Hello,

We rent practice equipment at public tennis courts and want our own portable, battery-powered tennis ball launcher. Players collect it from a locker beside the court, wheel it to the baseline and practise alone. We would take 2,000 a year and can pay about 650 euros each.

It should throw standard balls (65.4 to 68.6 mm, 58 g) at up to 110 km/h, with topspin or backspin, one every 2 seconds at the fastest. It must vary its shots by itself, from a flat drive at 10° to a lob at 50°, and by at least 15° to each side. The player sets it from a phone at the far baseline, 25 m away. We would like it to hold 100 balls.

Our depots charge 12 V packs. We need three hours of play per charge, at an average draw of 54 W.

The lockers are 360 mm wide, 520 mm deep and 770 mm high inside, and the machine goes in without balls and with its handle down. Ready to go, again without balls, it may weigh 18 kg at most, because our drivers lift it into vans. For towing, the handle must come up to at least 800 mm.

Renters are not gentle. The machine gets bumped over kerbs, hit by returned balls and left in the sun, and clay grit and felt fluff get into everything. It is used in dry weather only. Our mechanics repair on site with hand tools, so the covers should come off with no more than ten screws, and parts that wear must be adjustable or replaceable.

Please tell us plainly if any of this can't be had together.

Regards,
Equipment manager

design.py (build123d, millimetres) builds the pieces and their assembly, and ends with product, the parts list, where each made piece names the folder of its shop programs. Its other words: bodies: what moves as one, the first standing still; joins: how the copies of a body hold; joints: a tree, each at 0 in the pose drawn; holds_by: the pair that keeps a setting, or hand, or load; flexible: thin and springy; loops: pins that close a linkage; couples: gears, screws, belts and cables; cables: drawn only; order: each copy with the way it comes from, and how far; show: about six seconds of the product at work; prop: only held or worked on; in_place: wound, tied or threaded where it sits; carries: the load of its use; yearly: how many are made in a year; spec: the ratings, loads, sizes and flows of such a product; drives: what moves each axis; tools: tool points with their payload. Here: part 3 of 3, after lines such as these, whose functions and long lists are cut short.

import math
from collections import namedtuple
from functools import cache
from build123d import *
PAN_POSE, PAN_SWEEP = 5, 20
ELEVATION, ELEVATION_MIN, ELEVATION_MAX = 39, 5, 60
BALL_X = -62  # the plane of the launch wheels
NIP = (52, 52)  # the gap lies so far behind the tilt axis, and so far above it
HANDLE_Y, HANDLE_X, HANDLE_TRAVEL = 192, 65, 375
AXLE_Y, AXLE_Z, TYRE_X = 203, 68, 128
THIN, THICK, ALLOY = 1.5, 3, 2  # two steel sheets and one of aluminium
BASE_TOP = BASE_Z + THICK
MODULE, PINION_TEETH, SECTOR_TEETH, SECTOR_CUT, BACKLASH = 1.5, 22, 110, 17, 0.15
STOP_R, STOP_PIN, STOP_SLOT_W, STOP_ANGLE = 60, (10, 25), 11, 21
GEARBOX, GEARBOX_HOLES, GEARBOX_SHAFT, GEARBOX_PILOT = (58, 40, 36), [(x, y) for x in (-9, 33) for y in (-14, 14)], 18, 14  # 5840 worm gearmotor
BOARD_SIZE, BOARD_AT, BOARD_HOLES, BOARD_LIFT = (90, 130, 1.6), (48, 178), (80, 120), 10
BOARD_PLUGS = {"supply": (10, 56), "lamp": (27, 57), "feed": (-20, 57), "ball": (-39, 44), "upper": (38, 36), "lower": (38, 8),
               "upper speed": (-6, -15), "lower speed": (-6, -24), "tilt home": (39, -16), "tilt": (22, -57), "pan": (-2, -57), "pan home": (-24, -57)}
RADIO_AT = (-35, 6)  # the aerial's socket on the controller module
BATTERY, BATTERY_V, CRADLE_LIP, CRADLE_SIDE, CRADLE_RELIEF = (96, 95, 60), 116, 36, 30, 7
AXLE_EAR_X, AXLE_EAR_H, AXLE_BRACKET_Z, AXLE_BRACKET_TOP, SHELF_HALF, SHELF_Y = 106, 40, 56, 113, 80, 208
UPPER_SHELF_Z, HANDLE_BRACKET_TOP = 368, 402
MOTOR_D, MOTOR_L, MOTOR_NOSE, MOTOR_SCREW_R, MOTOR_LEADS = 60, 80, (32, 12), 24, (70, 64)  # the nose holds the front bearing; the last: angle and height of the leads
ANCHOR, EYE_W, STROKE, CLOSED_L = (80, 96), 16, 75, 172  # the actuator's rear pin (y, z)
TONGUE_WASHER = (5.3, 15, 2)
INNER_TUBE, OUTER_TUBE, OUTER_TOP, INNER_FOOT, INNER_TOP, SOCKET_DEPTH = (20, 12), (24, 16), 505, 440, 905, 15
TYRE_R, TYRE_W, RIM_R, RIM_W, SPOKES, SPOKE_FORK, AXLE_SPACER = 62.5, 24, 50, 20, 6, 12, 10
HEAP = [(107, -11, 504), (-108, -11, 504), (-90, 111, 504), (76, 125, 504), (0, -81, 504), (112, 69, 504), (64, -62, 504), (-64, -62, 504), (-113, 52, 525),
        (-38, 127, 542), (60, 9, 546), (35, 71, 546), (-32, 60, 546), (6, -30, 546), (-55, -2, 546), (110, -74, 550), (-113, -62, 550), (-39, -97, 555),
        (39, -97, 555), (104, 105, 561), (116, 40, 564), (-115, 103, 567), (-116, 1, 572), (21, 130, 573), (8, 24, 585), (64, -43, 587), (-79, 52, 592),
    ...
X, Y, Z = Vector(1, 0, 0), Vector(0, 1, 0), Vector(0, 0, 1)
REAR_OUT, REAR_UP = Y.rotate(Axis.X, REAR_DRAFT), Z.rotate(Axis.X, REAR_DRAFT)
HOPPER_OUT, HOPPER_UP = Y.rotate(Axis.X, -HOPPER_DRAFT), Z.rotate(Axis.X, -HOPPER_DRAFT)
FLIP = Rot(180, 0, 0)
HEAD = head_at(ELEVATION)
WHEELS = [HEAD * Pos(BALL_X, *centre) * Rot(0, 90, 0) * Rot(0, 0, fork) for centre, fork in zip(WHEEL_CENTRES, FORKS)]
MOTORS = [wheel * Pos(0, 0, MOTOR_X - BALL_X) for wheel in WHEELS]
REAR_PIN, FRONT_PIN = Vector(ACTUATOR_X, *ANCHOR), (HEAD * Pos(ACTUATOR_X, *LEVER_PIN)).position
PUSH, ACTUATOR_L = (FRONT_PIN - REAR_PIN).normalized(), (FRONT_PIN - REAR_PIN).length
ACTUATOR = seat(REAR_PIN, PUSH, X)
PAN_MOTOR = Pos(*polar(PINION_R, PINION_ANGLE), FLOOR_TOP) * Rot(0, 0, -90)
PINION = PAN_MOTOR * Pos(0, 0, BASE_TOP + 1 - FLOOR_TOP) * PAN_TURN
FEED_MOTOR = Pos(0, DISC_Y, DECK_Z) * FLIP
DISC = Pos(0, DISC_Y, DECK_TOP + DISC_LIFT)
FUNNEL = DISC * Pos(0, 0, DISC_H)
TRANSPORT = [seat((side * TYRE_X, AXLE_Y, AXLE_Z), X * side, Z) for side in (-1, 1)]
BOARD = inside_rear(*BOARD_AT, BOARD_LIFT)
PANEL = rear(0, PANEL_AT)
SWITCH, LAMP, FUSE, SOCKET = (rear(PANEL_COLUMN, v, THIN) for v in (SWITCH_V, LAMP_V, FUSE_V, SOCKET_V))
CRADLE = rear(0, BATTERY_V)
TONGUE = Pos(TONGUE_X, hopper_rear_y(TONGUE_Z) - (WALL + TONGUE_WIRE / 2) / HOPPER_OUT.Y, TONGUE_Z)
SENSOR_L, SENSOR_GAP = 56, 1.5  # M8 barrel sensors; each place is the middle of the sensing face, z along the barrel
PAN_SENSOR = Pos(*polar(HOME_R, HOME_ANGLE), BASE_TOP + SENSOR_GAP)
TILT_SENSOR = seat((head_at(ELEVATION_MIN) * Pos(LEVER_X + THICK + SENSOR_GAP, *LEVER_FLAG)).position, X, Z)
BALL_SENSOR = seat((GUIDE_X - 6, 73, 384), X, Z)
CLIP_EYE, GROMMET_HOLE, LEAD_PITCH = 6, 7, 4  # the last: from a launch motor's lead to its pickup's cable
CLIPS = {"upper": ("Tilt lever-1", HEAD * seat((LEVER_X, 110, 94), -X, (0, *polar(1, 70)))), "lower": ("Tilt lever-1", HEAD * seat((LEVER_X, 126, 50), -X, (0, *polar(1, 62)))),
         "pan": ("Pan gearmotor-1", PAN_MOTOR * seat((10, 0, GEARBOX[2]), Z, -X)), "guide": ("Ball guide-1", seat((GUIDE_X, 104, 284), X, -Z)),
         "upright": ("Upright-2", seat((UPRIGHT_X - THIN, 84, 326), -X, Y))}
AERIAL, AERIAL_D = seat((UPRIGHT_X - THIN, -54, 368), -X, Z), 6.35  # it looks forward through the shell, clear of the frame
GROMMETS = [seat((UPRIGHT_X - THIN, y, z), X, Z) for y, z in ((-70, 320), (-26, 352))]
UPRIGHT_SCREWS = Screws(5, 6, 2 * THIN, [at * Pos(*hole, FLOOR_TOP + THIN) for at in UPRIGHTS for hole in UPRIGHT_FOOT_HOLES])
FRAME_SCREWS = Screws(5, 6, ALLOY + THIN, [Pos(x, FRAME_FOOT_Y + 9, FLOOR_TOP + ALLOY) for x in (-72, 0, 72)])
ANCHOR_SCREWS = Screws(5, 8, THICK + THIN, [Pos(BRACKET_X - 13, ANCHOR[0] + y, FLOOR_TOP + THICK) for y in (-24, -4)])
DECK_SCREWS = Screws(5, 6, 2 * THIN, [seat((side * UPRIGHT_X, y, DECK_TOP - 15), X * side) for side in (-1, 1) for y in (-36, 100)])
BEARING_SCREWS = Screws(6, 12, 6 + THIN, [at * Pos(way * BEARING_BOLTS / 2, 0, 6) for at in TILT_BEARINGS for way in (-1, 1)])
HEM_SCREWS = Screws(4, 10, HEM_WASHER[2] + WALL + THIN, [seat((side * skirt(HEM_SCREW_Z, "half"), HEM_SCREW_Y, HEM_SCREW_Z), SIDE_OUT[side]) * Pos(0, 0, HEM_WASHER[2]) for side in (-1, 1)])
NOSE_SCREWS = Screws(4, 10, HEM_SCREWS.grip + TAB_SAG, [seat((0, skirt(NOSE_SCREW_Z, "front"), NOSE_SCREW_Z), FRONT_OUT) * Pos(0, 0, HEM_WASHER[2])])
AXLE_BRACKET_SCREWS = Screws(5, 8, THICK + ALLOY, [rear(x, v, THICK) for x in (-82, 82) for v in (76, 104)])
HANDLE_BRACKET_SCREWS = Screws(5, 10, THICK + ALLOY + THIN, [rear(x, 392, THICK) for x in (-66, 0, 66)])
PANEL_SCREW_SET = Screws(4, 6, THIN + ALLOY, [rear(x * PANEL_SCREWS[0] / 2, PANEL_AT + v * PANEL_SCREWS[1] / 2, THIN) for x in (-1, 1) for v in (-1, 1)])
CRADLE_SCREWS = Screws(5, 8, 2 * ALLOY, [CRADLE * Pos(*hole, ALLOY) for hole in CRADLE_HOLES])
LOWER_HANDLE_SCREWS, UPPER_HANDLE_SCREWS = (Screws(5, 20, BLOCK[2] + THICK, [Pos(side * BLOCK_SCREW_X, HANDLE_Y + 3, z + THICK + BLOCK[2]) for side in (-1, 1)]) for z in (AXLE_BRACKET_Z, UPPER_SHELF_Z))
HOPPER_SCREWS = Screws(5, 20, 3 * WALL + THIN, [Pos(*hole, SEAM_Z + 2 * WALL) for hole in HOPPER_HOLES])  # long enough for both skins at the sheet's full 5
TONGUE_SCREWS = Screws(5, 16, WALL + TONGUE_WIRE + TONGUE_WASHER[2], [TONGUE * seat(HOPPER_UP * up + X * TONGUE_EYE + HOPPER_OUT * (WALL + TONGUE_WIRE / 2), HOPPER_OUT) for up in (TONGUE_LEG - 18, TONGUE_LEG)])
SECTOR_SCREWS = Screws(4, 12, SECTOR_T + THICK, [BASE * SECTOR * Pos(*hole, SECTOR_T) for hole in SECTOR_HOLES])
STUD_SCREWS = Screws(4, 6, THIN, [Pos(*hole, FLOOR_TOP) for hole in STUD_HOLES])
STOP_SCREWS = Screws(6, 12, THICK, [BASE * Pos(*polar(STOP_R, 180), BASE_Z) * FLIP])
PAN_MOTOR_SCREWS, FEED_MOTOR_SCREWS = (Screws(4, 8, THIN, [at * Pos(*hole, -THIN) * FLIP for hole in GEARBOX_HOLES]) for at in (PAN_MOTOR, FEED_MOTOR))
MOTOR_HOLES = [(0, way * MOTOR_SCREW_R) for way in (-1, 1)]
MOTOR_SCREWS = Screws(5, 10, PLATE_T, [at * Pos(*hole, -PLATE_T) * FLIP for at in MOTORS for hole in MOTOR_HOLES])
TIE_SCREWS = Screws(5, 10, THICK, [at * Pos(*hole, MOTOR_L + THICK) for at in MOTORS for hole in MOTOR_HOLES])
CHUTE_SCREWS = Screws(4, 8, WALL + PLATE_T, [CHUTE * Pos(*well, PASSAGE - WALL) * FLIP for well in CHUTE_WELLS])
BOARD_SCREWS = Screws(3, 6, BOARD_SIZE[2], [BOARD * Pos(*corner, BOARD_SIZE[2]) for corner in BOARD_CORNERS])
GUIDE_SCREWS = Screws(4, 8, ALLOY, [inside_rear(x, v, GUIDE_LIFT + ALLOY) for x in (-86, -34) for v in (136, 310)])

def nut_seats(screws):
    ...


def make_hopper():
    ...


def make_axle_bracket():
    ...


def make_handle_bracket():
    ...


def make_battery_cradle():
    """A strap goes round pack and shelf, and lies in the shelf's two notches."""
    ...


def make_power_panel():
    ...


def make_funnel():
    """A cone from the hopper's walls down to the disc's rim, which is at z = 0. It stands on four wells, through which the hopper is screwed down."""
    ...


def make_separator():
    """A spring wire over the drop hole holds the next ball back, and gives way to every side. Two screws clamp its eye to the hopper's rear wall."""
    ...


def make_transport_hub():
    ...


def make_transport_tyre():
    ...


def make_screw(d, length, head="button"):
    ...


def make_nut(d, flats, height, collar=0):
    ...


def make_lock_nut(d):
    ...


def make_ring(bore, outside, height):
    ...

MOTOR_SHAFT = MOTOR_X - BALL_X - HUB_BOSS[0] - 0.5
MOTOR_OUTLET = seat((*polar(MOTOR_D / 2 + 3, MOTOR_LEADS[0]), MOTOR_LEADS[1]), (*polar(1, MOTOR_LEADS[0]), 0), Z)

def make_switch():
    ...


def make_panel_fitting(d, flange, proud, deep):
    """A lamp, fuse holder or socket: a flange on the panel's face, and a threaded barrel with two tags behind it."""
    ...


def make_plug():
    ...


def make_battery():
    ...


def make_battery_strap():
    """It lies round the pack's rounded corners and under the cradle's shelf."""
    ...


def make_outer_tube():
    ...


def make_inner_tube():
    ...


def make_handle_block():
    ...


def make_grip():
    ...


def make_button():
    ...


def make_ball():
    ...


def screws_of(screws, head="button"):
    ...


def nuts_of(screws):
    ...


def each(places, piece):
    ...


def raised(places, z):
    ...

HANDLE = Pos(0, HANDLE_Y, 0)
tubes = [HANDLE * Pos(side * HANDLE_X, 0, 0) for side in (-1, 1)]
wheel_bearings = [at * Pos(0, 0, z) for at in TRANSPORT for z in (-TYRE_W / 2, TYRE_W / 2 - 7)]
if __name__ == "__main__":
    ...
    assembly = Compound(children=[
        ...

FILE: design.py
        Pos() * make_axle_bracket(),  # Axle bracket-1
        *screws_of(AXLE_BRACKET_SCREWS),  # Axle bracket screw
        *nuts_of(AXLE_BRACKET_SCREWS),  # Axle bracket nut
        Pos() * make_handle_bracket(),  # Handle bracket-1
        *screws_of(HANDLE_BRACKET_SCREWS),  # Handle bracket screw
        *nuts_of(HANDLE_BRACKET_SCREWS),  # Handle bracket nut
        PANEL * make_power_panel(),  # Power panel-1
        *screws_of(PANEL_SCREW_SET, "pan"),  # Panel screw
        *nuts_of(PANEL_SCREW_SET),  # Panel nut
        SWITCH * make_switch(),  # Main switch-1
        LAMP * make_panel_fitting(8, 12, 4, 14),  # Lamp-1
        LAMP * Pos(0, 0, -THIN) * FLIP * make_nut(8, 13, 4),  # Lamp nut-1
        FUSE * make_panel_fitting(15, 18, 12, 34),  # Fuse holder-1
        FUSE * Pos(0, 0, -THIN) * FLIP * make_nut(15, 18, 4),  # Fuse nut-1
        SOCKET * make_panel_fitting(21, 26, 9, 12),  # Socket-1
        SOCKET * Pos(0, 0, -THIN) * FLIP * make_nut(21, 25, 4),  # Socket nut-1
        SOCKET * Pos(0, 0, 2) * make_plug(),  # Battery plug-1
        CRADLE * make_battery_cradle(),  # Battery cradle-1
        *screws_of(CRADLE_SCREWS),  # Cradle screw
        *nuts_of(CRADLE_SCREWS),  # Cradle nut
        CRADLE * Pos(0, ALLOY, ALLOY) * make_battery(),  # Battery-1
        CRADLE * make_battery_strap(),  # Battery strap-1
        *each(tubes, make_outer_tube()),  # Outer tube
        *each([HANDLE * Pos(0, 0, z + THICK) for z in (AXLE_BRACKET_Z, UPPER_SHELF_Z)], make_handle_block()),  # Handle block
        *each(tubes, make_inner_tube()),  # Inner tube
        HANDLE * make_grip(),  # Grip-1
        HANDLE * make_button(),  # Grip button-1
        *screws_of(LOWER_HANDLE_SCREWS),  # Lower handle screw
        *nuts_of(LOWER_HANDLE_SCREWS),  # Lower handle nut
        *screws_of(UPPER_HANDLE_SCREWS),  # Upper handle screw
        *nuts_of(UPPER_HANDLE_SCREWS),  # Upper handle nut
        *each(TRANSPORT, make_transport_hub()),  # Transport hub
        *each(TRANSPORT, make_transport_tyre()),  # Transport tyre
        *each(wheel_bearings, make_ring(12.5, 22, 7)),  # Wheel bearing
        *each(wheel_bearings, make_ring(8, 12.5, 7)),  # Wheel bearing ring
        *each([at * Pos(0, 0, z) for at in TRANSPORT for z in (-AXLE_SPACER / 2, -TYRE_W / 2 - AXLE_SPACER)], make_ring(8.1, 12, AXLE_SPACER)),  # Axle spacer
        *each(raised(TRANSPORT, TYRE_W / 2), make_screw(8, 50)),  # Axle screw
        *each([at * Pos(0, 0, AXLE_EAR_X - THICK - TYRE_X) * FLIP for at in TRANSPORT], make_lock_nut(8)),  # Axle nut
        Pos() * make_hopper(),  # Hopper-1
        FUNNEL * make_funnel(),  # Funnel-1
        *screws_of(HOPPER_SCREWS, "pan"),  # Hopper screw
        *nuts_of(HOPPER_SCREWS),  # Hopper nut
        TONGUE * make_separator(),  # Separator-1
        *screws_of(TONGUE_SCREWS, "pan"),  # Separator screw
        *each(raised(nut_seats(TONGUE_SCREWS), -TONGUE_WASHER[2]), make_ring(*TONGUE_WASHER)),  # Separator washer
        *each(nut_seats(TONGUE_SCREWS), make_lock_nut(5)),  # Separator nut
        *each([Pos(*centre) for centre in HEAP], make_ball()),  # Tennis ball
    ])


# ================================================================ product
# Screws that go into clinch nuts: the set, and the sheet that carries its nuts
CLINCHED = {"Sector": (SECTOR_SCREWS, "Base plate"), "Upright": (UPRIGHT_SCREWS, "Chassis floor"), "Anchor": (ANCHOR_SCREWS, "Chassis floor"), "Frame": (FRAME_SCREWS, "Chassis floor"),
            "Hem": (HEM_SCREWS._replace(seats=HEM_SCREWS.seats + NOSE_SCREWS.seats), "Chassis floor"), "Bearing": (BEARING_SCREWS, "Upright"),
            "Chute": (CHUTE_SCREWS, "Head plate"), "Deck": (DECK_SCREWS, "Deck"), "Hopper": (HOPPER_SCREWS, "Deck"),
            "Handle bracket": (HANDLE_BRACKET_SCREWS, "Deck"), "Axle bracket": (AXLE_BRACKET_SCREWS, "Rear frame"), "Panel": (PANEL_SCREW_SET, "Rear frame"),
            "Cradle": (CRADLE_SCREWS, "Rear frame"), "Lower handle": (LOWER_HANDLE_SCREWS, "Axle bracket"), "Upper handle": (UPPER_HANDLE_SCREWS, "Handle bracket")}
SCREWS = {name: screws for name, (screws, _) in CLINCHED.items()} | {"Stud": STUD_SCREWS, "Stop": STOP_SCREWS, "Pan motor": PAN_MOTOR_SCREWS, "Feed motor": FEED_MOTOR_SCREWS,
                                                                   "Motor": MOTOR_SCREWS, "Tie": TIE_SCREWS, "Guide": GUIDE_SCREWS, "Board": BOARD_SCREWS, "Separator": TONGUE_SCREWS}
STANDARDS = {"Hem": "ISO7045", "Panel": "ISO7045", "Board": "ISO7045", "Separator": "ISO7045", "Hopper": "ISO7045"}
COUNTS = {f"{name} {kind}": len(screws.seats) for name, screws in SCREWS.items() for kind in ("screw", "nut")} | {
    name: count for count, names in {
        2: "Upright, Launch motor, Launch rotor, Launch hub, Launch tread, Hub key, Hub washer, Hub screw, Tilt bearing, Tilt bearing ring, Actuator pin, Sector dowel, "
           "Grommet, Separator washer, Home sensor, Outer tube, Inner tube, Handle block, Transport hub, Transport tyre, Axle screw, Axle nut",
        4: "Foot, Foot pad, Foot bolt, Foot nut, Ball unit, Ball unit nut, Guide standoff, Board standoff, Wheel bearing, Wheel bearing ring, Axle spacer",
        3: "Hem washer", len(CLIPS): "Cable clip", 6: "Sensor nut", len(HEAP): "Tennis ball"}.items() for name in names.split(", ")}


def copies(names):
    """Every copy of the pieces in a list such as "Foot, Foot pad-2"."""
    return [copy for name in names.split(", ") for copy in ([name] if name[-1].isdigit() else [f"{name}-{k + 1}" for k in range(COUNTS.get(name, 1))])]


def xyz(vector):
    return [round(value, 4) for value in Vector(vector)]


def made(material, finish, *names):
    return {name: {"folder": name.lower().replace(" ", "_"), "material": material, "finish": finish} for name in names}


def unit(name, finish, grams, *threads):
    return {"bought": name, "finish": finish, "grams": grams} | ({"threads": list(threads)} if threads else {})


def thread(d, start, end, at=(0, 0), male=False, pitch=None):
    return {"male": male, "d": d, "pitch": pitch or {4: 0.7, 5: 0.8, 6: 1}[d], "from": [*at, start], "to": [*at, end]}


def put(names, way=None, travel=60):
    return {"put": names.split(", ") if names[0] == "@" else copies(names)} | ({"from": xyz(way), "travel": travel} if way else {})


def put_along(name, seats, travel, first=1):
    return [put(f"{name}-{first + k}", at.z_axis.direction, travel) for k, at in enumerate(seats)]


def screw_in(*names):
    return [step for name in names for step in put_along(f"{name} screw", SCREWS[name].seats, SCREWS[name].length + 2)]


def with_nuts(sheet):
    """A sheet, and the clinch nuts that are pressed into it."""
    return [put(sheet)] + [step for name, (screws, host) in CLINCHED.items() if host == sheet for step in put_along(f"{name} nut", nut_seats(screws), 5)]


def group(name, steps, way, travel):
    return [{"group": name, "steps": steps}, put(f"@{name}", way, travel)]

def sensor_steps(name, at, first):
    """The nearer nut is run onto the barrel, the barrel goes through its hole, and the other nut locks it."""
    way = at.z_axis.direction
    return group(name.lower(), [put(name), put(f"Sensor nut-{first}", way, SENSOR_L)], -way, 30) + [put(f"Sensor nut-{first + 1}", way, SENSOR_L)]


def hinge(name, on, moves, at, axis, **more):
    return {"name": name, "type": "hinge", "on": on, "moves": moves, "at": xyz(at), "axis": xyz(axis)} | more


def cable(d, colour, *stations):
    return {"d": d, "finish": f"{colour} plastic", "through": [[body, xyz(at), xyz(Vector(way).normalized())] for body, at, way in stations]}


def at_plug(name, across=(0, 0)):
    """A cable's end in its keyed plug on the main board."""
    return "chassis", (BOARD * Pos(*BOARD_PLUGS[name], BOARD_SIZE[2]) * Pos(*across)).position, REAR_OUT


def at_tag(fitting, side, arriving=False):
    """A lead's end on one of the two tags behind the power panel."""
    place, offset, depth = fitting
    return "chassis", (place * Pos(side * offset, 0, -depth)).position, REAR_OUT if arriving else -REAR_OUT


def via(x, y, z, *way):
    return "chassis", (x, y, z), way


def in_clip(name, across=0, above=0):
    host, at = CLIPS[name]
    return "head" if host == "Tilt lever-1" else "chassis", (at * Pos(0, across, CLIP_EYE + above)).position, at.x_axis.direction


def through(grommet):
    return [("chassis", grommet.position + X * out, -X) for out in (8, -3)]


def on_head(x, y, z, degrees):
    return "head", (HEAD * Pos(x, y, z)).position, Y.rotate(Axis.X, degrees - ELEVATION)


def wheel_leads(k, name, run, arch, branch):
    """A launch motor's twin lead and its pickup's cable run to a clip on the lever. Taped together, they arch from there over the actuator to the board,
    with over 20 mm of slack at the furthest elevation; the pickup's cable branches off before the motor's plug."""
    outlet = lambda x: ("head", (MOTORS[k] * MOTOR_OUTLET * Pos(x, 0, 0)).position, (MOTORS[k] * MOTOR_OUTLET).z_axis.direction)
    beside = lambda body, at, way: (body, Vector(at) + Vector(way).cross(Vector(way).cross(X)).normalized() * LEAD_PITCH, way)
    return [cable(4.6, "black", outlet(3), *run, in_clip(name, 0, -1.6), *arch, at_plug(name)),
            cable(3, "grey", outlet(-3), *(beside(*station) for station in run), in_clip(name, 0, LEAD_PITCH - 1.6), *(beside(*station) for station in arch), branch, at_plug(f"{name} speed"))]


def launch_unit(k):
    """A motor gets its wheel on the bench, and slides into its fork with it."""
    wheel = group(f"launch wheel {k}", [put(f"Launch hub-{k}"), put(f"Launch tread-{k}", -X)], -X, 60)
    out = MOTORS[k - 1].x_axis.direction
    return group(f"launch unit {k}", [put(f"Launch motor-{k}, Launch rotor-{k}"), put(f"Hub key-{k}", out, 6), *wheel, put(f"Hub washer-{k}", -X), put(f"Hub screw-{k}", -X)], out, 150)


SWITCH_TAGS, LAMP_TAGS, FUSE_TAGS, SOCKET_TAGS = (SWITCH, 6, 27), (LAMP, 1.6, 19), (FUSE, 3, 39), (SOCKET, 4.2, 17)
BLACK, GREY = "#1b1c1e paint", "#737578 plastic"
PAN_GEARMOTOR, FEED_GEARMOTOR = (f"5840 worm gear motor 12 V {rating} with Hall encoder" for rating in ("20 rpm 1.2 N m 1 A", "10 rpm 2.5 N m 1 A"))
LAUNCH_MOTOR = "permanent-magnet DC motor 12 V 40 W 6800 rpm, 12 mm keyed shaft in two 6001 bearings, Hall speed pickup and thermal cut-out"
LINEAR_ACTUATOR = "linear actuator 12 V 1 A 150 N 20 mm/s, 75 mm stroke, self-locking lead screw that holds 750 N, end switches and Hall encoder"
HANDLE_UNIT = "telescopic luggage handle, self-locking by sprung pins, with release button"
gearbox_threads = [thread(4, 0, 9, hole) for hole in GEARBOX_HOLES]
sensor_thread = thread(8, 0, SENSOR_L, male=True, pitch=1)

product = {
    "name": "Portable two-wheel tennis ball launcher",
    "yearly": 2000,
    "pieces": {
        **made("ABS", GREY, "Body shell", "Hopper"),
        **made("steel DC01", BLACK, "Base plate", "Chassis floor", "Upright", "Deck", "Actuator bracket", "Handle bracket", "Power panel"),
        **made("aluminium 5052-H32", BLACK, "Rear frame", "Ball guide", "Battery cradle"),
        **made("structural steel S355", BLACK, "Head plate", "Tilt lever", "Head beam", "Head cheek"),
        **made("mild steel S235", BLACK, "Axle bracket", "Tilt shaft", "Tilt stub", "Lever boss"),
        **made("mild steel S235", "zinc steel", "Pan sector"),
        **made("free-cutting steel 11SMnPb30", "zinc steel", "Pivot stud", "Feed hub"),
        **made("free-cutting steel 11SMnPb30", "blackened steel", "Pan pinion"),
        **made("aluminium 6061-T6", "aluminium", "Foot"),
        **made("aluminium A380", BLACK, "Launch hub"),
        **made("rubber NR", "black rubber", "Launch tread"),
        **made("PP", "black plastic", "Feed disc"),
        **made("ABS", "black plastic", "Chute", "Funnel"),
        **made("PA6", "#6b7177 plastic", "Transport hub"),
        **made("rubber", "#c4c5c0 rubber", "Transport tyre"),
        **made("FR4", "green plastic", "Main board"),
        "Separator": made("stainless spring steel 301", "stainless steel", "Separator")["Separator"] | {"flexible": True},
        **{f"{name} screw": {"bought": f"{STANDARDS.get(name, 'ISO7380')} M{screws.d}x{screws.length}"} for name, screws in SCREWS.items()},
        **{f"{name} nut": {"bought": f"CLINCH M{screws.d}"} for name, (screws, _) in CLINCHED.items()},
        **{name: {"bought": size} for name, size in {
            "Foot pad": "FOOT 38x3", "Foot bolt": "ISO4017 M10x30", "Ball unit nut": "ISO7040 M6", "Pivot nut": "ISO7040 M8",
            "Pinion set screw": "ISO4026 M5x6", "Feed set screw": "ISO4026 M5x6", "Sector dowel": "ISO2338 4x8", "Hub screw": "ISO7380 M4x10", "Disc screw": "ISO7380 M4x10",
            "Actuator pin nut": "ISO7040 M6", "Guide standoff": "STANDOFF M4x14", "Board standoff": "STANDOFF M3x10",
            "Sensor nut": "ISO4035 M8x1",
            "Wheel bearing": "BEARING 608", "Wheel bearing ring": "BEARING 608", "Axle screw": "ISO7380 M8x50", "Axle nut": "ISO7040 M8", "Separator nut": "ISO7040 M5"}.items()},
        "Foot nut": {"bought": "ISO4032 M10", "finish": "blackened steel"},
        "Hem screw": {"bought": f"ISO7045 M4x{HEM_SCREWS.length}", "finish": "stainless steel"},
        "Hem washer": unit("ISO 7093 wide washer M4", "stainless steel", 0.8),
        "Hub key": unit("DIN 6885 A parallel key 4 x 4 x 16", "steel", 2),
        "Separator washer": unit("DIN 7349 heavy washer M5", "stainless steel", 2.4),
        "Stirrer": unit("close-wound stainless agitator spring 14 x 100, wire 2.5", "stainless steel", 54),
        "Stirrer pin": unit("ISO 8744 grooved pin 4 x 28", "stainless steel", 2.7),
        "Battery strap": unit("hook-and-loop strap 20 x 450", "black fabric", 8) | {"material": "fabric"},
        "Aerial": unit("2.4 GHz stub aerial on an SMA bulkhead, with U.FL lead", "black plastic", 9, thread(AERIAL_D, 0, -7, male=True, pitch=0.7)),
        "Aerial nut": unit("SMA panel nut 1/4-36", "brass", 0.4, thread(AERIAL_D, 0, 2, pitch=0.7)),
        "Actuator pin": unit("ISO 7379 shoulder screw 8 x 16, M6", "blackened steel", 14, thread(6, 0, -11, male=True)),
        "Stop pin": unit("round steel spacer 10 x 25, tapped M6", "zinc steel", 11, thread(6, 0, STOP_PIN[1])),
        "Cable clip": unit("self-adhesive nylon cable clip, 8 mm bundle", "black plastic", 1),
        "Grommet": unit("rubber grommet, 4 mm bore, for a 7 mm hole in 1.5 mm sheet", "black rubber", 1) | {"material": "rubber"},
        "Pivot washer": unit("ISO 7093 wide washer M8", "zinc steel", 6),
        "Hub washer": unit("mudguard washer 4.3 x 20 x 1.5", "zinc steel", 3),
        "Axle spacer": unit("skate bearing spacer 8 x 12 x 10", "zinc steel", 5),
        "Pivot bush": unit("flanged dry-running plain bush 12 x 14 x 4, flange 20 x 1", "grey plastic", 1),
        "Ball unit": unit("ball transfer unit, 15 mm acetal ball, felt dust seal, 10 kg, M6 stud", "zinc steel", 26, thread(6, 0, -11, male=True)),
        "Thrust cage": unit("thrust ball bearing 51101", "steel", 14),
        "Thrust washer": unit("thrust ball bearing 51101", "steel", 8),
        "Tilt bearing": unit("flange bearing KFL001, 12 mm bore with set-screw collar", "zinc", 48),
        "Tilt bearing ring": unit("flange bearing KFL001, 12 mm bore with set-screw collar", "steel", 17),
        "Pan gearmotor": unit(PAN_GEARMOTOR, "zinc steel", 335, *gearbox_threads),
        "Pan shaft": unit(PAN_GEARMOTOR, "steel", 15, thread(4, -GEARBOX_SHAFT, 12 - GEARBOX_SHAFT)),
        "Feed gearmotor": unit(FEED_GEARMOTOR, "zinc steel", 335, *gearbox_threads),
        "Feed shaft": unit(FEED_GEARMOTOR, "steel", 15, thread(4, -GEARBOX_SHAFT, 12 - GEARBOX_SHAFT)),
        "Launch motor": unit(LAUNCH_MOTOR, "blackened steel", 440, *(thread(5, *ends, hole) for hole in MOTOR_HOLES for ends in ((0, 10), (MOTOR_L, MOTOR_L - 10)))),
        "Launch rotor": unit(LAUNCH_MOTOR, "steel", 280, thread(4, -MOTOR_SHAFT, 12 - MOTOR_SHAFT)),
        "Tilt actuator": unit(LINEAR_ACTUATOR, "aluminium", 470),
        "Actuator rod": unit(LINEAR_ACTUATOR, "stainless steel", 80),
        "Home sensor": unit("inductive sensor M8 x 1, 12 V, NPN, 2.5 mm range", "nickel", 18, sensor_thread),
        "Ball sensor": unit("diffuse photoelectric sensor M8 x 1, 12 V, NPN, 50 mm range", "nickel", 18, sensor_thread),
        "Lamp": unit("LED panel indicator 12 V, 8 mm", "green plastic", 3, thread(8, 0, -14, male=True, pitch=1)),
        "Lamp nut": unit("panel nut M8 x 1", "nickel", 3, thread(8, 0, 4, pitch=1)),
        "Main switch": unit("snap-in rocker switch 30 x 22, 30 A at 12 V DC, 6.3 mm tabs", "black plastic", 14),
        "Fuse holder": unit("panel fuse holder 6.3 x 32, 30 A, with 15 A slow-blow fuse", "black plastic", 14, thread(15, 0, -14, male=True, pitch=1)),
        "Fuse nut": unit("panel nut M15 x 1", "black plastic", 1, thread(15, 0, 4, pitch=1)),
        "Socket": unit("keyed 2-pole panel socket SP21, 30 A", "black plastic", 14, thread(21, 0, -12, male=True, pitch=1), thread(21, 8, 2, male=True, pitch=1)),
        "Socket nut": unit("panel nut M21 x 1", "black plastic", 2, thread(21, 0, 4, pitch=1)),
        "Battery plug": unit("keyed 2-pole cable plug SP21, 30 A, with coupling ring", "black plastic", 22, thread(21, 0, 7, pitch=1)),
        "Battery": unit("lithium-ion battery pack 12 V 16 Ah with 30 A protection board and thermistor", "black plastic", 900),
        "Outer tube": unit(HANDLE_UNIT, "aluminium", 95),
        "Inner tube": unit(HANDLE_UNIT, "aluminium", 90),
        "Handle block": unit(HANDLE_UNIT, "black plastic", 35),
        "Grip": unit(HANDLE_UNIT, "black plastic", 70),
        "Tennis ball": unit("tennis ball", "#dcec32 felt", 58) | {"material": "felt", "prop": True},
        "Grip button": unit(HANDLE_UNIT, "black plastic", 5),
    },
    "bodies": {
        "base": copies("Base plate, Foot, Foot pad, Foot bolt, Foot nut, Ball unit, Ball unit nut, Pivot bush, Pan sector, Sector dowel, Sector screw, Sector nut, Stop pin, Stop screw, Thrust cage"),
        "chassis": copies("Thrust washer, Pivot stud, Stud screw, Pivot washer, Pivot nut, Chassis floor, Pan gearmotor, Pan motor screw, Upright, Upright screw, Upright nut, "
                          "Actuator bracket, Anchor screw, Anchor nut, Tilt bearing, Bearing screw, Bearing nut, Actuator pin-1, Actuator pin nut-1, Rear frame, Frame screw, Frame nut, "
                          "Ball guide, Guide standoff, Guide screw, Main board, Board standoff, Board screw, Home sensor, Ball sensor, Sensor nut, Cable clip-3, Cable clip-4, Cable clip-5, "
                          "Grommet, Aerial, Aerial nut, "
                          "Deck, Deck screw, Deck nut, Feed gearmotor, Feed motor screw, Body shell, Hem screw, Hem washer, Hem nut, Axle bracket, Axle bracket screw, Axle bracket nut, "
                          "Handle bracket, Handle bracket screw, Handle bracket nut, "
                          "Power panel, Panel screw, Panel nut, Main switch, Lamp, Lamp nut, Fuse holder, Fuse nut, Socket, Socket nut, Battery plug, Battery cradle, "
                          "Cradle screw, Cradle nut, Battery, Battery strap, Outer tube, Handle block, Lower handle screw, Lower handle nut, Upper handle screw, Upper handle nut, Wheel bearing ring, "
                          "Axle spacer, Axle screw, Axle nut, Hopper, Funnel, Hopper screw, Hopper nut, Separator, Separator screw, Separator washer, Separator nut, Tennis ball"),
        "pinion": copies("Pan pinion, Pan shaft, Pinion set screw"),
        "head": copies("Head plate, Tilt shaft, Tilt lever, Lever boss, Head beam, Head cheek, Tilt stub, Chute, Chute screw, Chute nut, "
                       "Launch motor, Motor screw, Tie screw, Tilt bearing ring, Actuator pin-2, Cable clip-1, Cable clip-2"),
        **{body: copies(f"Launch hub-{k}, Launch tread-{k}, Launch rotor-{k}, Hub key-{k}, Hub washer-{k}, Hub screw-{k}") for k, body in ((1, "upper wheel"), (2, "lower wheel"))},
        "actuator": copies("Tilt actuator"),
        "rod": copies("Actuator rod"),
        "disc": copies("Feed disc, Feed shaft, Feed hub, Feed set screw, Disc screw, Stirrer, Stirrer pin"),
        "handle": copies("Inner tube, Grip, Grip button"),  # the button moves inside the bought handle
        **{body: copies(f"Transport hub-{k}, Transport tyre-{k}, Wheel bearing-{2 * k - 1}, Wheel bearing-{2 * k}") for k, body in ((1, "left wheel"), (2, "right wheel"))},
    },
    "joins": [
        # Clinch nuts and standoffs hold by the sheet that flows into their undercut, not by interference
        *([f"{name} nut-{k + 1}", f"{host}-{1 + k // 2 if host == 'Upright' else 1}", "press"] for name, (screws, host) in CLINCHED.items() for k in range(len(screws.seats))),
        *([copy, "Rear frame-1", "press"] for copy in copies("Guide standoff, Board standoff")),
        *([dowel, "Base plate-1", "press"] for dowel in copies("Sector dowel")),
        *([pad, foot, "glue"] for pad, foot in zip(copies("Foot pad"), copies("Foot"))),
        *([clip, host, "glue"] for clip, (host, _) in zip(copies("Cable clip"), CLIPS.values())),
        *([f"Launch tread-{k}", f"Launch hub-{k}", "overmould"] for k in (1, 2)),
        *([f"Transport tyre-{k}", f"Transport hub-{k}", "overmould"] for k in (1, 2)),
        *([f"Wheel bearing-{k + 1}", f"Transport hub-{1 + k // 2}", "press"] for k in range(4)),
        # The handle's maker rivets its tubes into grip and blocks
        *([tube, "Grip-1", "press"] for tube in copies("Inner tube")),
        *([tube, block, "press"] for tube in copies("Outer tube") for block in copies("Handle block")),
        ["Pivot bush-1", "Base plate-1", "press"], ["Stirrer pin-1", "Feed disc-1", "press"],
        *([bar, plate, "weld"] for bar in copies("Tilt shaft, Head beam") for plate in copies("Head plate, Tilt lever")),
        ["Lever boss-1", "Tilt lever-1", "weld"], ["Head cheek-1", "Head beam-1", "weld"], ["Tilt stub-1", "Head cheek-1", "weld"],
        ["Main switch-1", "Power panel-1", "snap"], *([grommet, "Upright-2", "snap"] for grommet in copies("Grommet")),
        ["Battery-1", "Battery cradle-1", "rests"], ["Battery strap-1", "Battery-1", "tie"], ["Battery strap-1", "Battery cradle-1", "tie"],
    ],
    "joints": [
        hinge("pan", "base", "chassis", (0, 0, BASE_TOP), Z, range=[-PAN_SWEEP - PAN_POSE, PAN_SWEEP - PAN_POSE]),
        hinge("pan pinion", "chassis", "pinion", PINION.position, Z),
        hinge("tilt", "chassis", "head", HEAD.position, -X, range=[ELEVATION_MIN - ELEVATION, ELEVATION_MAX - ELEVATION]),
        hinge("upper wheel", "head", "upper wheel", WHEELS[0].position, -X),
        hinge("lower wheel", "head", "lower wheel", WHEELS[1].position, X),
        hinge("actuator swing", "chassis", "actuator", REAR_PIN, X),
        {"name": "actuator stroke", "type": "slide", "on": "actuator", "moves": "rod", "at": xyz(FRONT_PIN), "axis": xyz(PUSH),
         "range": [round(CLOSED_L - ACTUATOR_L, 2), round(CLOSED_L + STROKE - ACTUATOR_L, 2)]},
        hinge("feed", "chassis", "disc", DISC.position, Z),
        {"name": "handle", "type": "slide", "on": "chassis", "moves": "handle", "at": [0, HANDLE_Y, OUTER_TOP], "axis": xyz(Z), "range": [-HANDLE_TRAVEL, 0],
         "holds_by": ["Inner tube-1", "Outer tube-1"]},  # by lock pins inside the bought handle
        hinge("left transport wheel", "chassis", "left wheel", TRANSPORT[0].position, X),
        hinge("right transport wheel", "chassis", "right wheel", TRANSPORT[1].position, X),
    ],
    "loops": [{"between": ["rod", "head"], "at": xyz(FRONT_PIN), "axis": xyz(X)}],
    "couples": [{"follows": "pan pinion", "drive": "pan", "ratio": SECTOR_TEETH / PINION_TEETH, "between": ["Pan pinion-1", "Pan sector-1"]}],
    "drives": [
        {"joint": "pan", "by": ["Pan gearmotor-1", "Pan shaft-1"], "rated": 5.4, "peak": 11, "speed": 24, "brake": False},
        {"joint": "tilt", "by": ["Tilt actuator-1", "Actuator rod-1"], "rated": 9.7, "peak": 12, "speed": 15, "brake": False},
        *({"joint": name, "by": [f"Launch motor-{k}", f"Launch rotor-{k}"], "rated": 0.06, "peak": 0.11, "speed": 36000, "brake": False} for k, name in ((1, "upper wheel"), (2, "lower wheel"))),
        {"joint": "feed", "by": ["Feed gearmotor-1", "Feed shaft-1"], "rated": 2.5, "peak": 5, "speed": 60, "brake": False},
    ],
    "tools": [{"on": "Head plate-1", "at": xyz((HEAD * Pos(BALL_X, *NIP)).position), "payload_kg": 0.058}],  # one ball in the gap
    "carries": [{"on": ["Feed disc-1"], "newtons": 57}],
    # Rails: 12 V from the battery pack, 4.5 A in play and 20 A at the most, by a 30 A socket, slow 15 A fuse, 30 A main switch and 2.5 mm2 leads to the board's XT60.
    #        The switch cuts every drive. 3.3 V, 0.5 A from the board's converter, for the Bluetooth controller, three Hall encoders and two speed pickups.
    # Upper and lower launch motor: a half bridge each, which drives and brakes, and whose shunt, amplifier and comparator limit it to 7 A; a 1 mm2 twin lead to the plugs "upper" and "lower",
    #        and three cores from the pickup to "upper speed" and "lower speed", whose PH plugs don't fit the XH sockets of the 12 V sensors.
    #        The two motors are alike and face the same way. "upper" has plus on pin 1 and turns its motor anticlockwise, seen on the shaft's end; "lower" has plus on pin 2 and turns it clockwise.
    #        Both leads have red on pin 1. The upper ends in a two-way VH plug and the lower in a three-way one with an empty middle, so they can't be swapped.
    #        The disc feeds only while both wheels are at speed; a wheel that stands for half a second is switched off.
    #        A changeover relay for each joins the motor to its half bridge, and at rest shorts it, so that the wheels brake when the switch is off. The coils are fed ahead of a diode,
    #        past which the coasting motors can't hold them in; behind it, a clamp with a resistor burns what the half bridges feed back in braking.
    # Tilt actuator, pan and feed gearmotor: an H-bridge each, limited to 2.1 A; six cores (motor, encoder) to "tilt", "pan" and "feed". Screw and worms need no brakes.
    #        A disc that stalls backs off a quarter turn and goes on.
    # Pan home, tilt home and ball sensor: 12 V, an input each; three cores to "pan home", "tilt home" and "ball". Lamp: two leads to "lamp". Aerial: a coaxial lead to the controller.
    "cables": [
        cable(7, "black", ("chassis", (CRADLE * Pos(-30, ALLOY + BATTERY[1], 20)).position, REAR_UP), ("chassis", (SOCKET * Pos(24, 0, 74)).position, X),
              ("chassis", (SOCKET * Pos(0, 0, 46)).position, -REAR_OUT)),
        cable(3.4, "red", at_tag(SOCKET_TAGS, 1), via(8, 106, 282, 0, 0, 1), at_tag(FUSE_TAGS, 1, True)),
        cable(3.4, "red", at_tag(FUSE_TAGS, -1), via(17, 102, 322, 0, 0, 1), at_tag(SWITCH_TAGS, -1, True)),
        cable(3.4, "red", at_tag(SWITCH_TAGS, 1), via(24, 88, 305, 0.4, 0, -1), at_plug("supply", (3.6, 0))),
        cable(3.4, "black", at_tag(SOCKET_TAGS, -1), via(36, 124, 250, 1, 0, -1), at_plug("supply", (-3.6, 0))),
        *(cable(1.2, colour, at_tag(LAMP_TAGS, side), via(48 - side * 2, 128, 290, 0.6, 0, -1), at_plug("lamp", (-side * 1.25, 0))) for side, colour in ((-1, "red"), (1, "black"))),
        *wheel_leads(0, "upper", [on_head(49, 91, 79, 0)], [via(80, 68, 272, 0.75, 0.65, 0.1), via(96, 108, 232, -0.25, 0.6, -0.75)], via(58, 124, 194, -0.7, 0.1, -0.7)),
        *wheel_leads(1, "lower", [on_head(45, 98, -34, 39), on_head(47, 105, -17, 90), on_head(51, 107, 16, 74)], [via(60, 62, 232, 0.4, 0.85, 0.25), via(86, 108, 203, 0.1, 0.7, -0.7)], via(62, 128, 168, -0.8, 0.2, -0.6)),
        cable(4, "grey", ("actuator", (ACTUATOR * Pos(0, 32, 14)).position, -PUSH), via(77, 120, 116, -0.2, 1, 0), at_plug("tilt")),
        cable(4, "grey", ("chassis", (PAN_MOTOR * Pos(94, 0, 34.5)).position, Z), via(24, 30, 112, 0, 1, -0.1), in_clip("pan", -1.6), at_plug("pan")),
        cable(4, "grey", ("chassis", (FEED_MOTOR * Pos(100, 0, 32)).position, -Z), in_clip("upright", -1.6), via(70, 116, 296, -1, 0, -1), via(34, 114, 250, -0.4, 0.3, -0.9), at_plug("feed")),
        cable(3, "black", ("chassis", (PAN_SENSOR * Pos(0, 0, SENSOR_L + 2)).position, Z), via(42, 44, 116, -0.7, 1, -0.2), in_clip("pan", 2.1), at_plug("pan home")),
        cable(3, "black", ("chassis", (TILT_SENSOR * Pos(0, 0, SENSOR_L + 2)).position, X), *through(GROMMETS[0]),
              via(100, 10, 322, 0.1, 1, 0), in_clip("upright", 2.1), via(106, 128, 270, 0, 0, -1), via(104, 128, 186, -0.2, 0.1, -1), at_plug("tilt home")),
        cable(3, "black", ("chassis", (BALL_SENSOR * Pos(0, 0, SENSOR_L + 2)).position, X), via(44, 74, 350, -0.6, 0, -1), in_clip("guide"), at_plug("ball")),
        cable(1.2, "grey", ("chassis", (AERIAL * Pos(0, 0, -7)).position, X), *through(GROMMETS[1]), via(98, 24, 330, 0.1, 1, -0.2), in_clip("upright", 0.6, 2.9),
              via(66, 108, 300, -1, 0, -0.9), via(12, 116, 210, -0.2, 0.3, -1), ("chassis", (BOARD * Pos(*RADIO_AT, BOARD_SIZE[2])).position, REAR_OUT)),
    ],
    "order": [
        # Clinching and welding come before the powder coat, and treads and tyres are moulded onto their hubs, not slid on
        *with_nuts("Base plate"), put("Pivot bush", -Z, 6), put("Foot bolt", Z), put("Foot nut", -Z), put("Foot", -Z), put("Foot pad", -Z), put("Ball unit", Z), put("Ball unit nut", -Z),
        put("Sector dowel", Z, 10), put("Pan sector, Stop pin", Z), *screw_in("Sector", "Stop"), put("Thrust cage, Thrust washer", Z),
        *group("floor", [*with_nuts("Chassis floor"), put("Pivot stud", -Z), *screw_in("Stud"), put("Pan gearmotor, Pan shaft", Z), put("Cable clip-3", Z), *screw_in("Pan motor"), put("Pan pinion", -Z),
                         put("Pinion set screw", PINION.x_axis.direction, 8), *sensor_steps("Home sensor-1", PAN_SENSOR, 1)], Z, 80),
        put("Pivot washer", -Z, 16), put("Pivot nut", -Z, 16),
        *group("left upright", [put("Upright-1"), *put_along("Bearing nut", nut_seats(BEARING_SCREWS)[:2], 5)], Z, 40),
        *group("right upright", [put("Upright-2"), *put_along("Bearing nut", nut_seats(BEARING_SCREWS)[2:], 5, 3), put("Grommet, Cable clip-5, Aerial", -X, 10),
                                 put("Aerial nut", X, 10)], Z, 40),
        *screw_in("Upright"), put("Actuator bracket", Z), *screw_in("Anchor"),
        *group("head", [
            *with_nuts("Head plate"), put("Tilt shaft", X), put("Head beam", X, 80), put("Tilt lever", X, 80), put("Lever boss", X, 10), put("Head cheek", -X, 20), put("Tilt stub", -X, 20),
            put("Cable clip-1, Cable clip-2", -X, 10), *launch_unit(1), *launch_unit(2), *screw_in("Motor", "Tie"), put("Chute", -X, 90), put("Chute screw", -X, 90),
            put("Tilt bearing-1, Tilt bearing ring-1", -X), put("Tilt bearing-2, Tilt bearing ring-2", X)], -Y, 300),
        *screw_in("Bearing"), *sensor_steps("Home sensor-2", TILT_SENSOR, 3),
        {"put": copies("Tilt actuator, Actuator rod"), "path": [xyz(Z * 25), xyz(Y * 260)]}, put("Actuator pin", X, 28), put("Actuator pin nut", -X, 9),
        *group("rear frame", [*with_nuts("Rear frame"), put("Guide standoff, Board standoff", REAR_OUT, 16), put("Ball guide", -REAR_OUT), *screw_in("Guide"), put("Cable clip-4", X, 10),
                              *sensor_steps("Ball sensor-1", BALL_SENSOR, 5), put("Main board", -REAR_OUT), *screw_in("Board")], Y, 150),
        *screw_in("Frame"),
        *group("deck", [*with_nuts("Deck"), put("Feed gearmotor, Feed shaft", -Z), *screw_in("Feed motor"), put("Feed hub", Z), put("Feed set screw", X, 8)], REAR_UP, 60),
        *screw_in("Deck"),
        *group("axle bracket", with_nuts("Axle bracket"), REAR_OUT, 40), *screw_in("Axle bracket"),
        *group("handle bracket", with_nuts("Handle bracket"), REAR_OUT, 40), *screw_in("Handle bracket"),
        *group("panel", [put("Power panel"), put("Main switch, Lamp, Fuse holder, Socket", REAR_OUT, 35), put("Lamp nut, Fuse nut, Socket nut", -REAR_OUT, 35)], REAR_OUT, 50), *screw_in("Panel"),
        *(step for k, out in ((1, -X), (2, X)) for step in (
            *group(f"transport wheel {k}", [put(f"Transport hub-{k}"), put(f"Transport tyre-{k}", out), put(f"Wheel bearing-{2 * k - 1}, Wheel bearing ring-{2 * k - 1}", -out, 10), put(f"Axle spacer-{2 * k - 1}", out, 20),
                                            put(f"Wheel bearing-{2 * k}, Wheel bearing ring-{2 * k}", out, 10), put(f"Axle screw-{k}", out), put(f"Axle spacer-{2 * k}", -out, 30)], out, 40),
            put(f"Axle nut-{k}", -out, 14))),
        put("Outer tube, Handle block, Inner tube, Grip, Grip button", Y, 100), *screw_in("Lower handle", "Upper handle"),
        put("Battery cradle", REAR_OUT), *screw_in("Cradle"), put("Feed disc", Z), put("Disc screw", Z, 100), put("Stirrer", X, 40), put("Stirrer pin", Y, 32),
        put("Body shell", Z, 450), *put_along("Hem washer", SCREWS["Hem"].seats, 5), *screw_in("Hem"),
        *group("hopper", [put("Hopper"), put("Funnel", Z, 300), *screw_in("Separator"), put("Separator", -HOPPER_OUT, 20), put("Separator washer", -HOPPER_OUT, 12),
                          put("Separator nut", -HOPPER_OUT, 12)], Z, 120), put("Hopper screw", Z, 70),
        {"put": ["Battery-1"], "path": [xyz(REAR_UP * (CRADLE_LIP - 1)), xyz(REAR_OUT * 80)]}, {"put": ["Battery strap-1"], "in_place": "wound"}, put("Battery plug", REAR_OUT, 10),
        *(put(ball, Z, 250) for ball in copies("Tennis ball")),
    ],
    "show": [
        {"move": {"pan": 15, "tilt": -30, "upper wheel": 720, "lower wheel": 720, "feed": 90}, "seconds": 1.5},
        {"move": {"pan": -25, "tilt": 21, "upper wheel": 2160, "lower wheel": 2160, "feed": 225}, "seconds": 2.5},
        {"move": {"pan": 0, "tilt": 0, "upper wheel": 3240, "lower wheel": 3240, "feed": 360}, "seconds": 2},
    ],
    "spec": {"grams": 15900, "volts": 12, "watts": 54, "run_hours": 3},
}
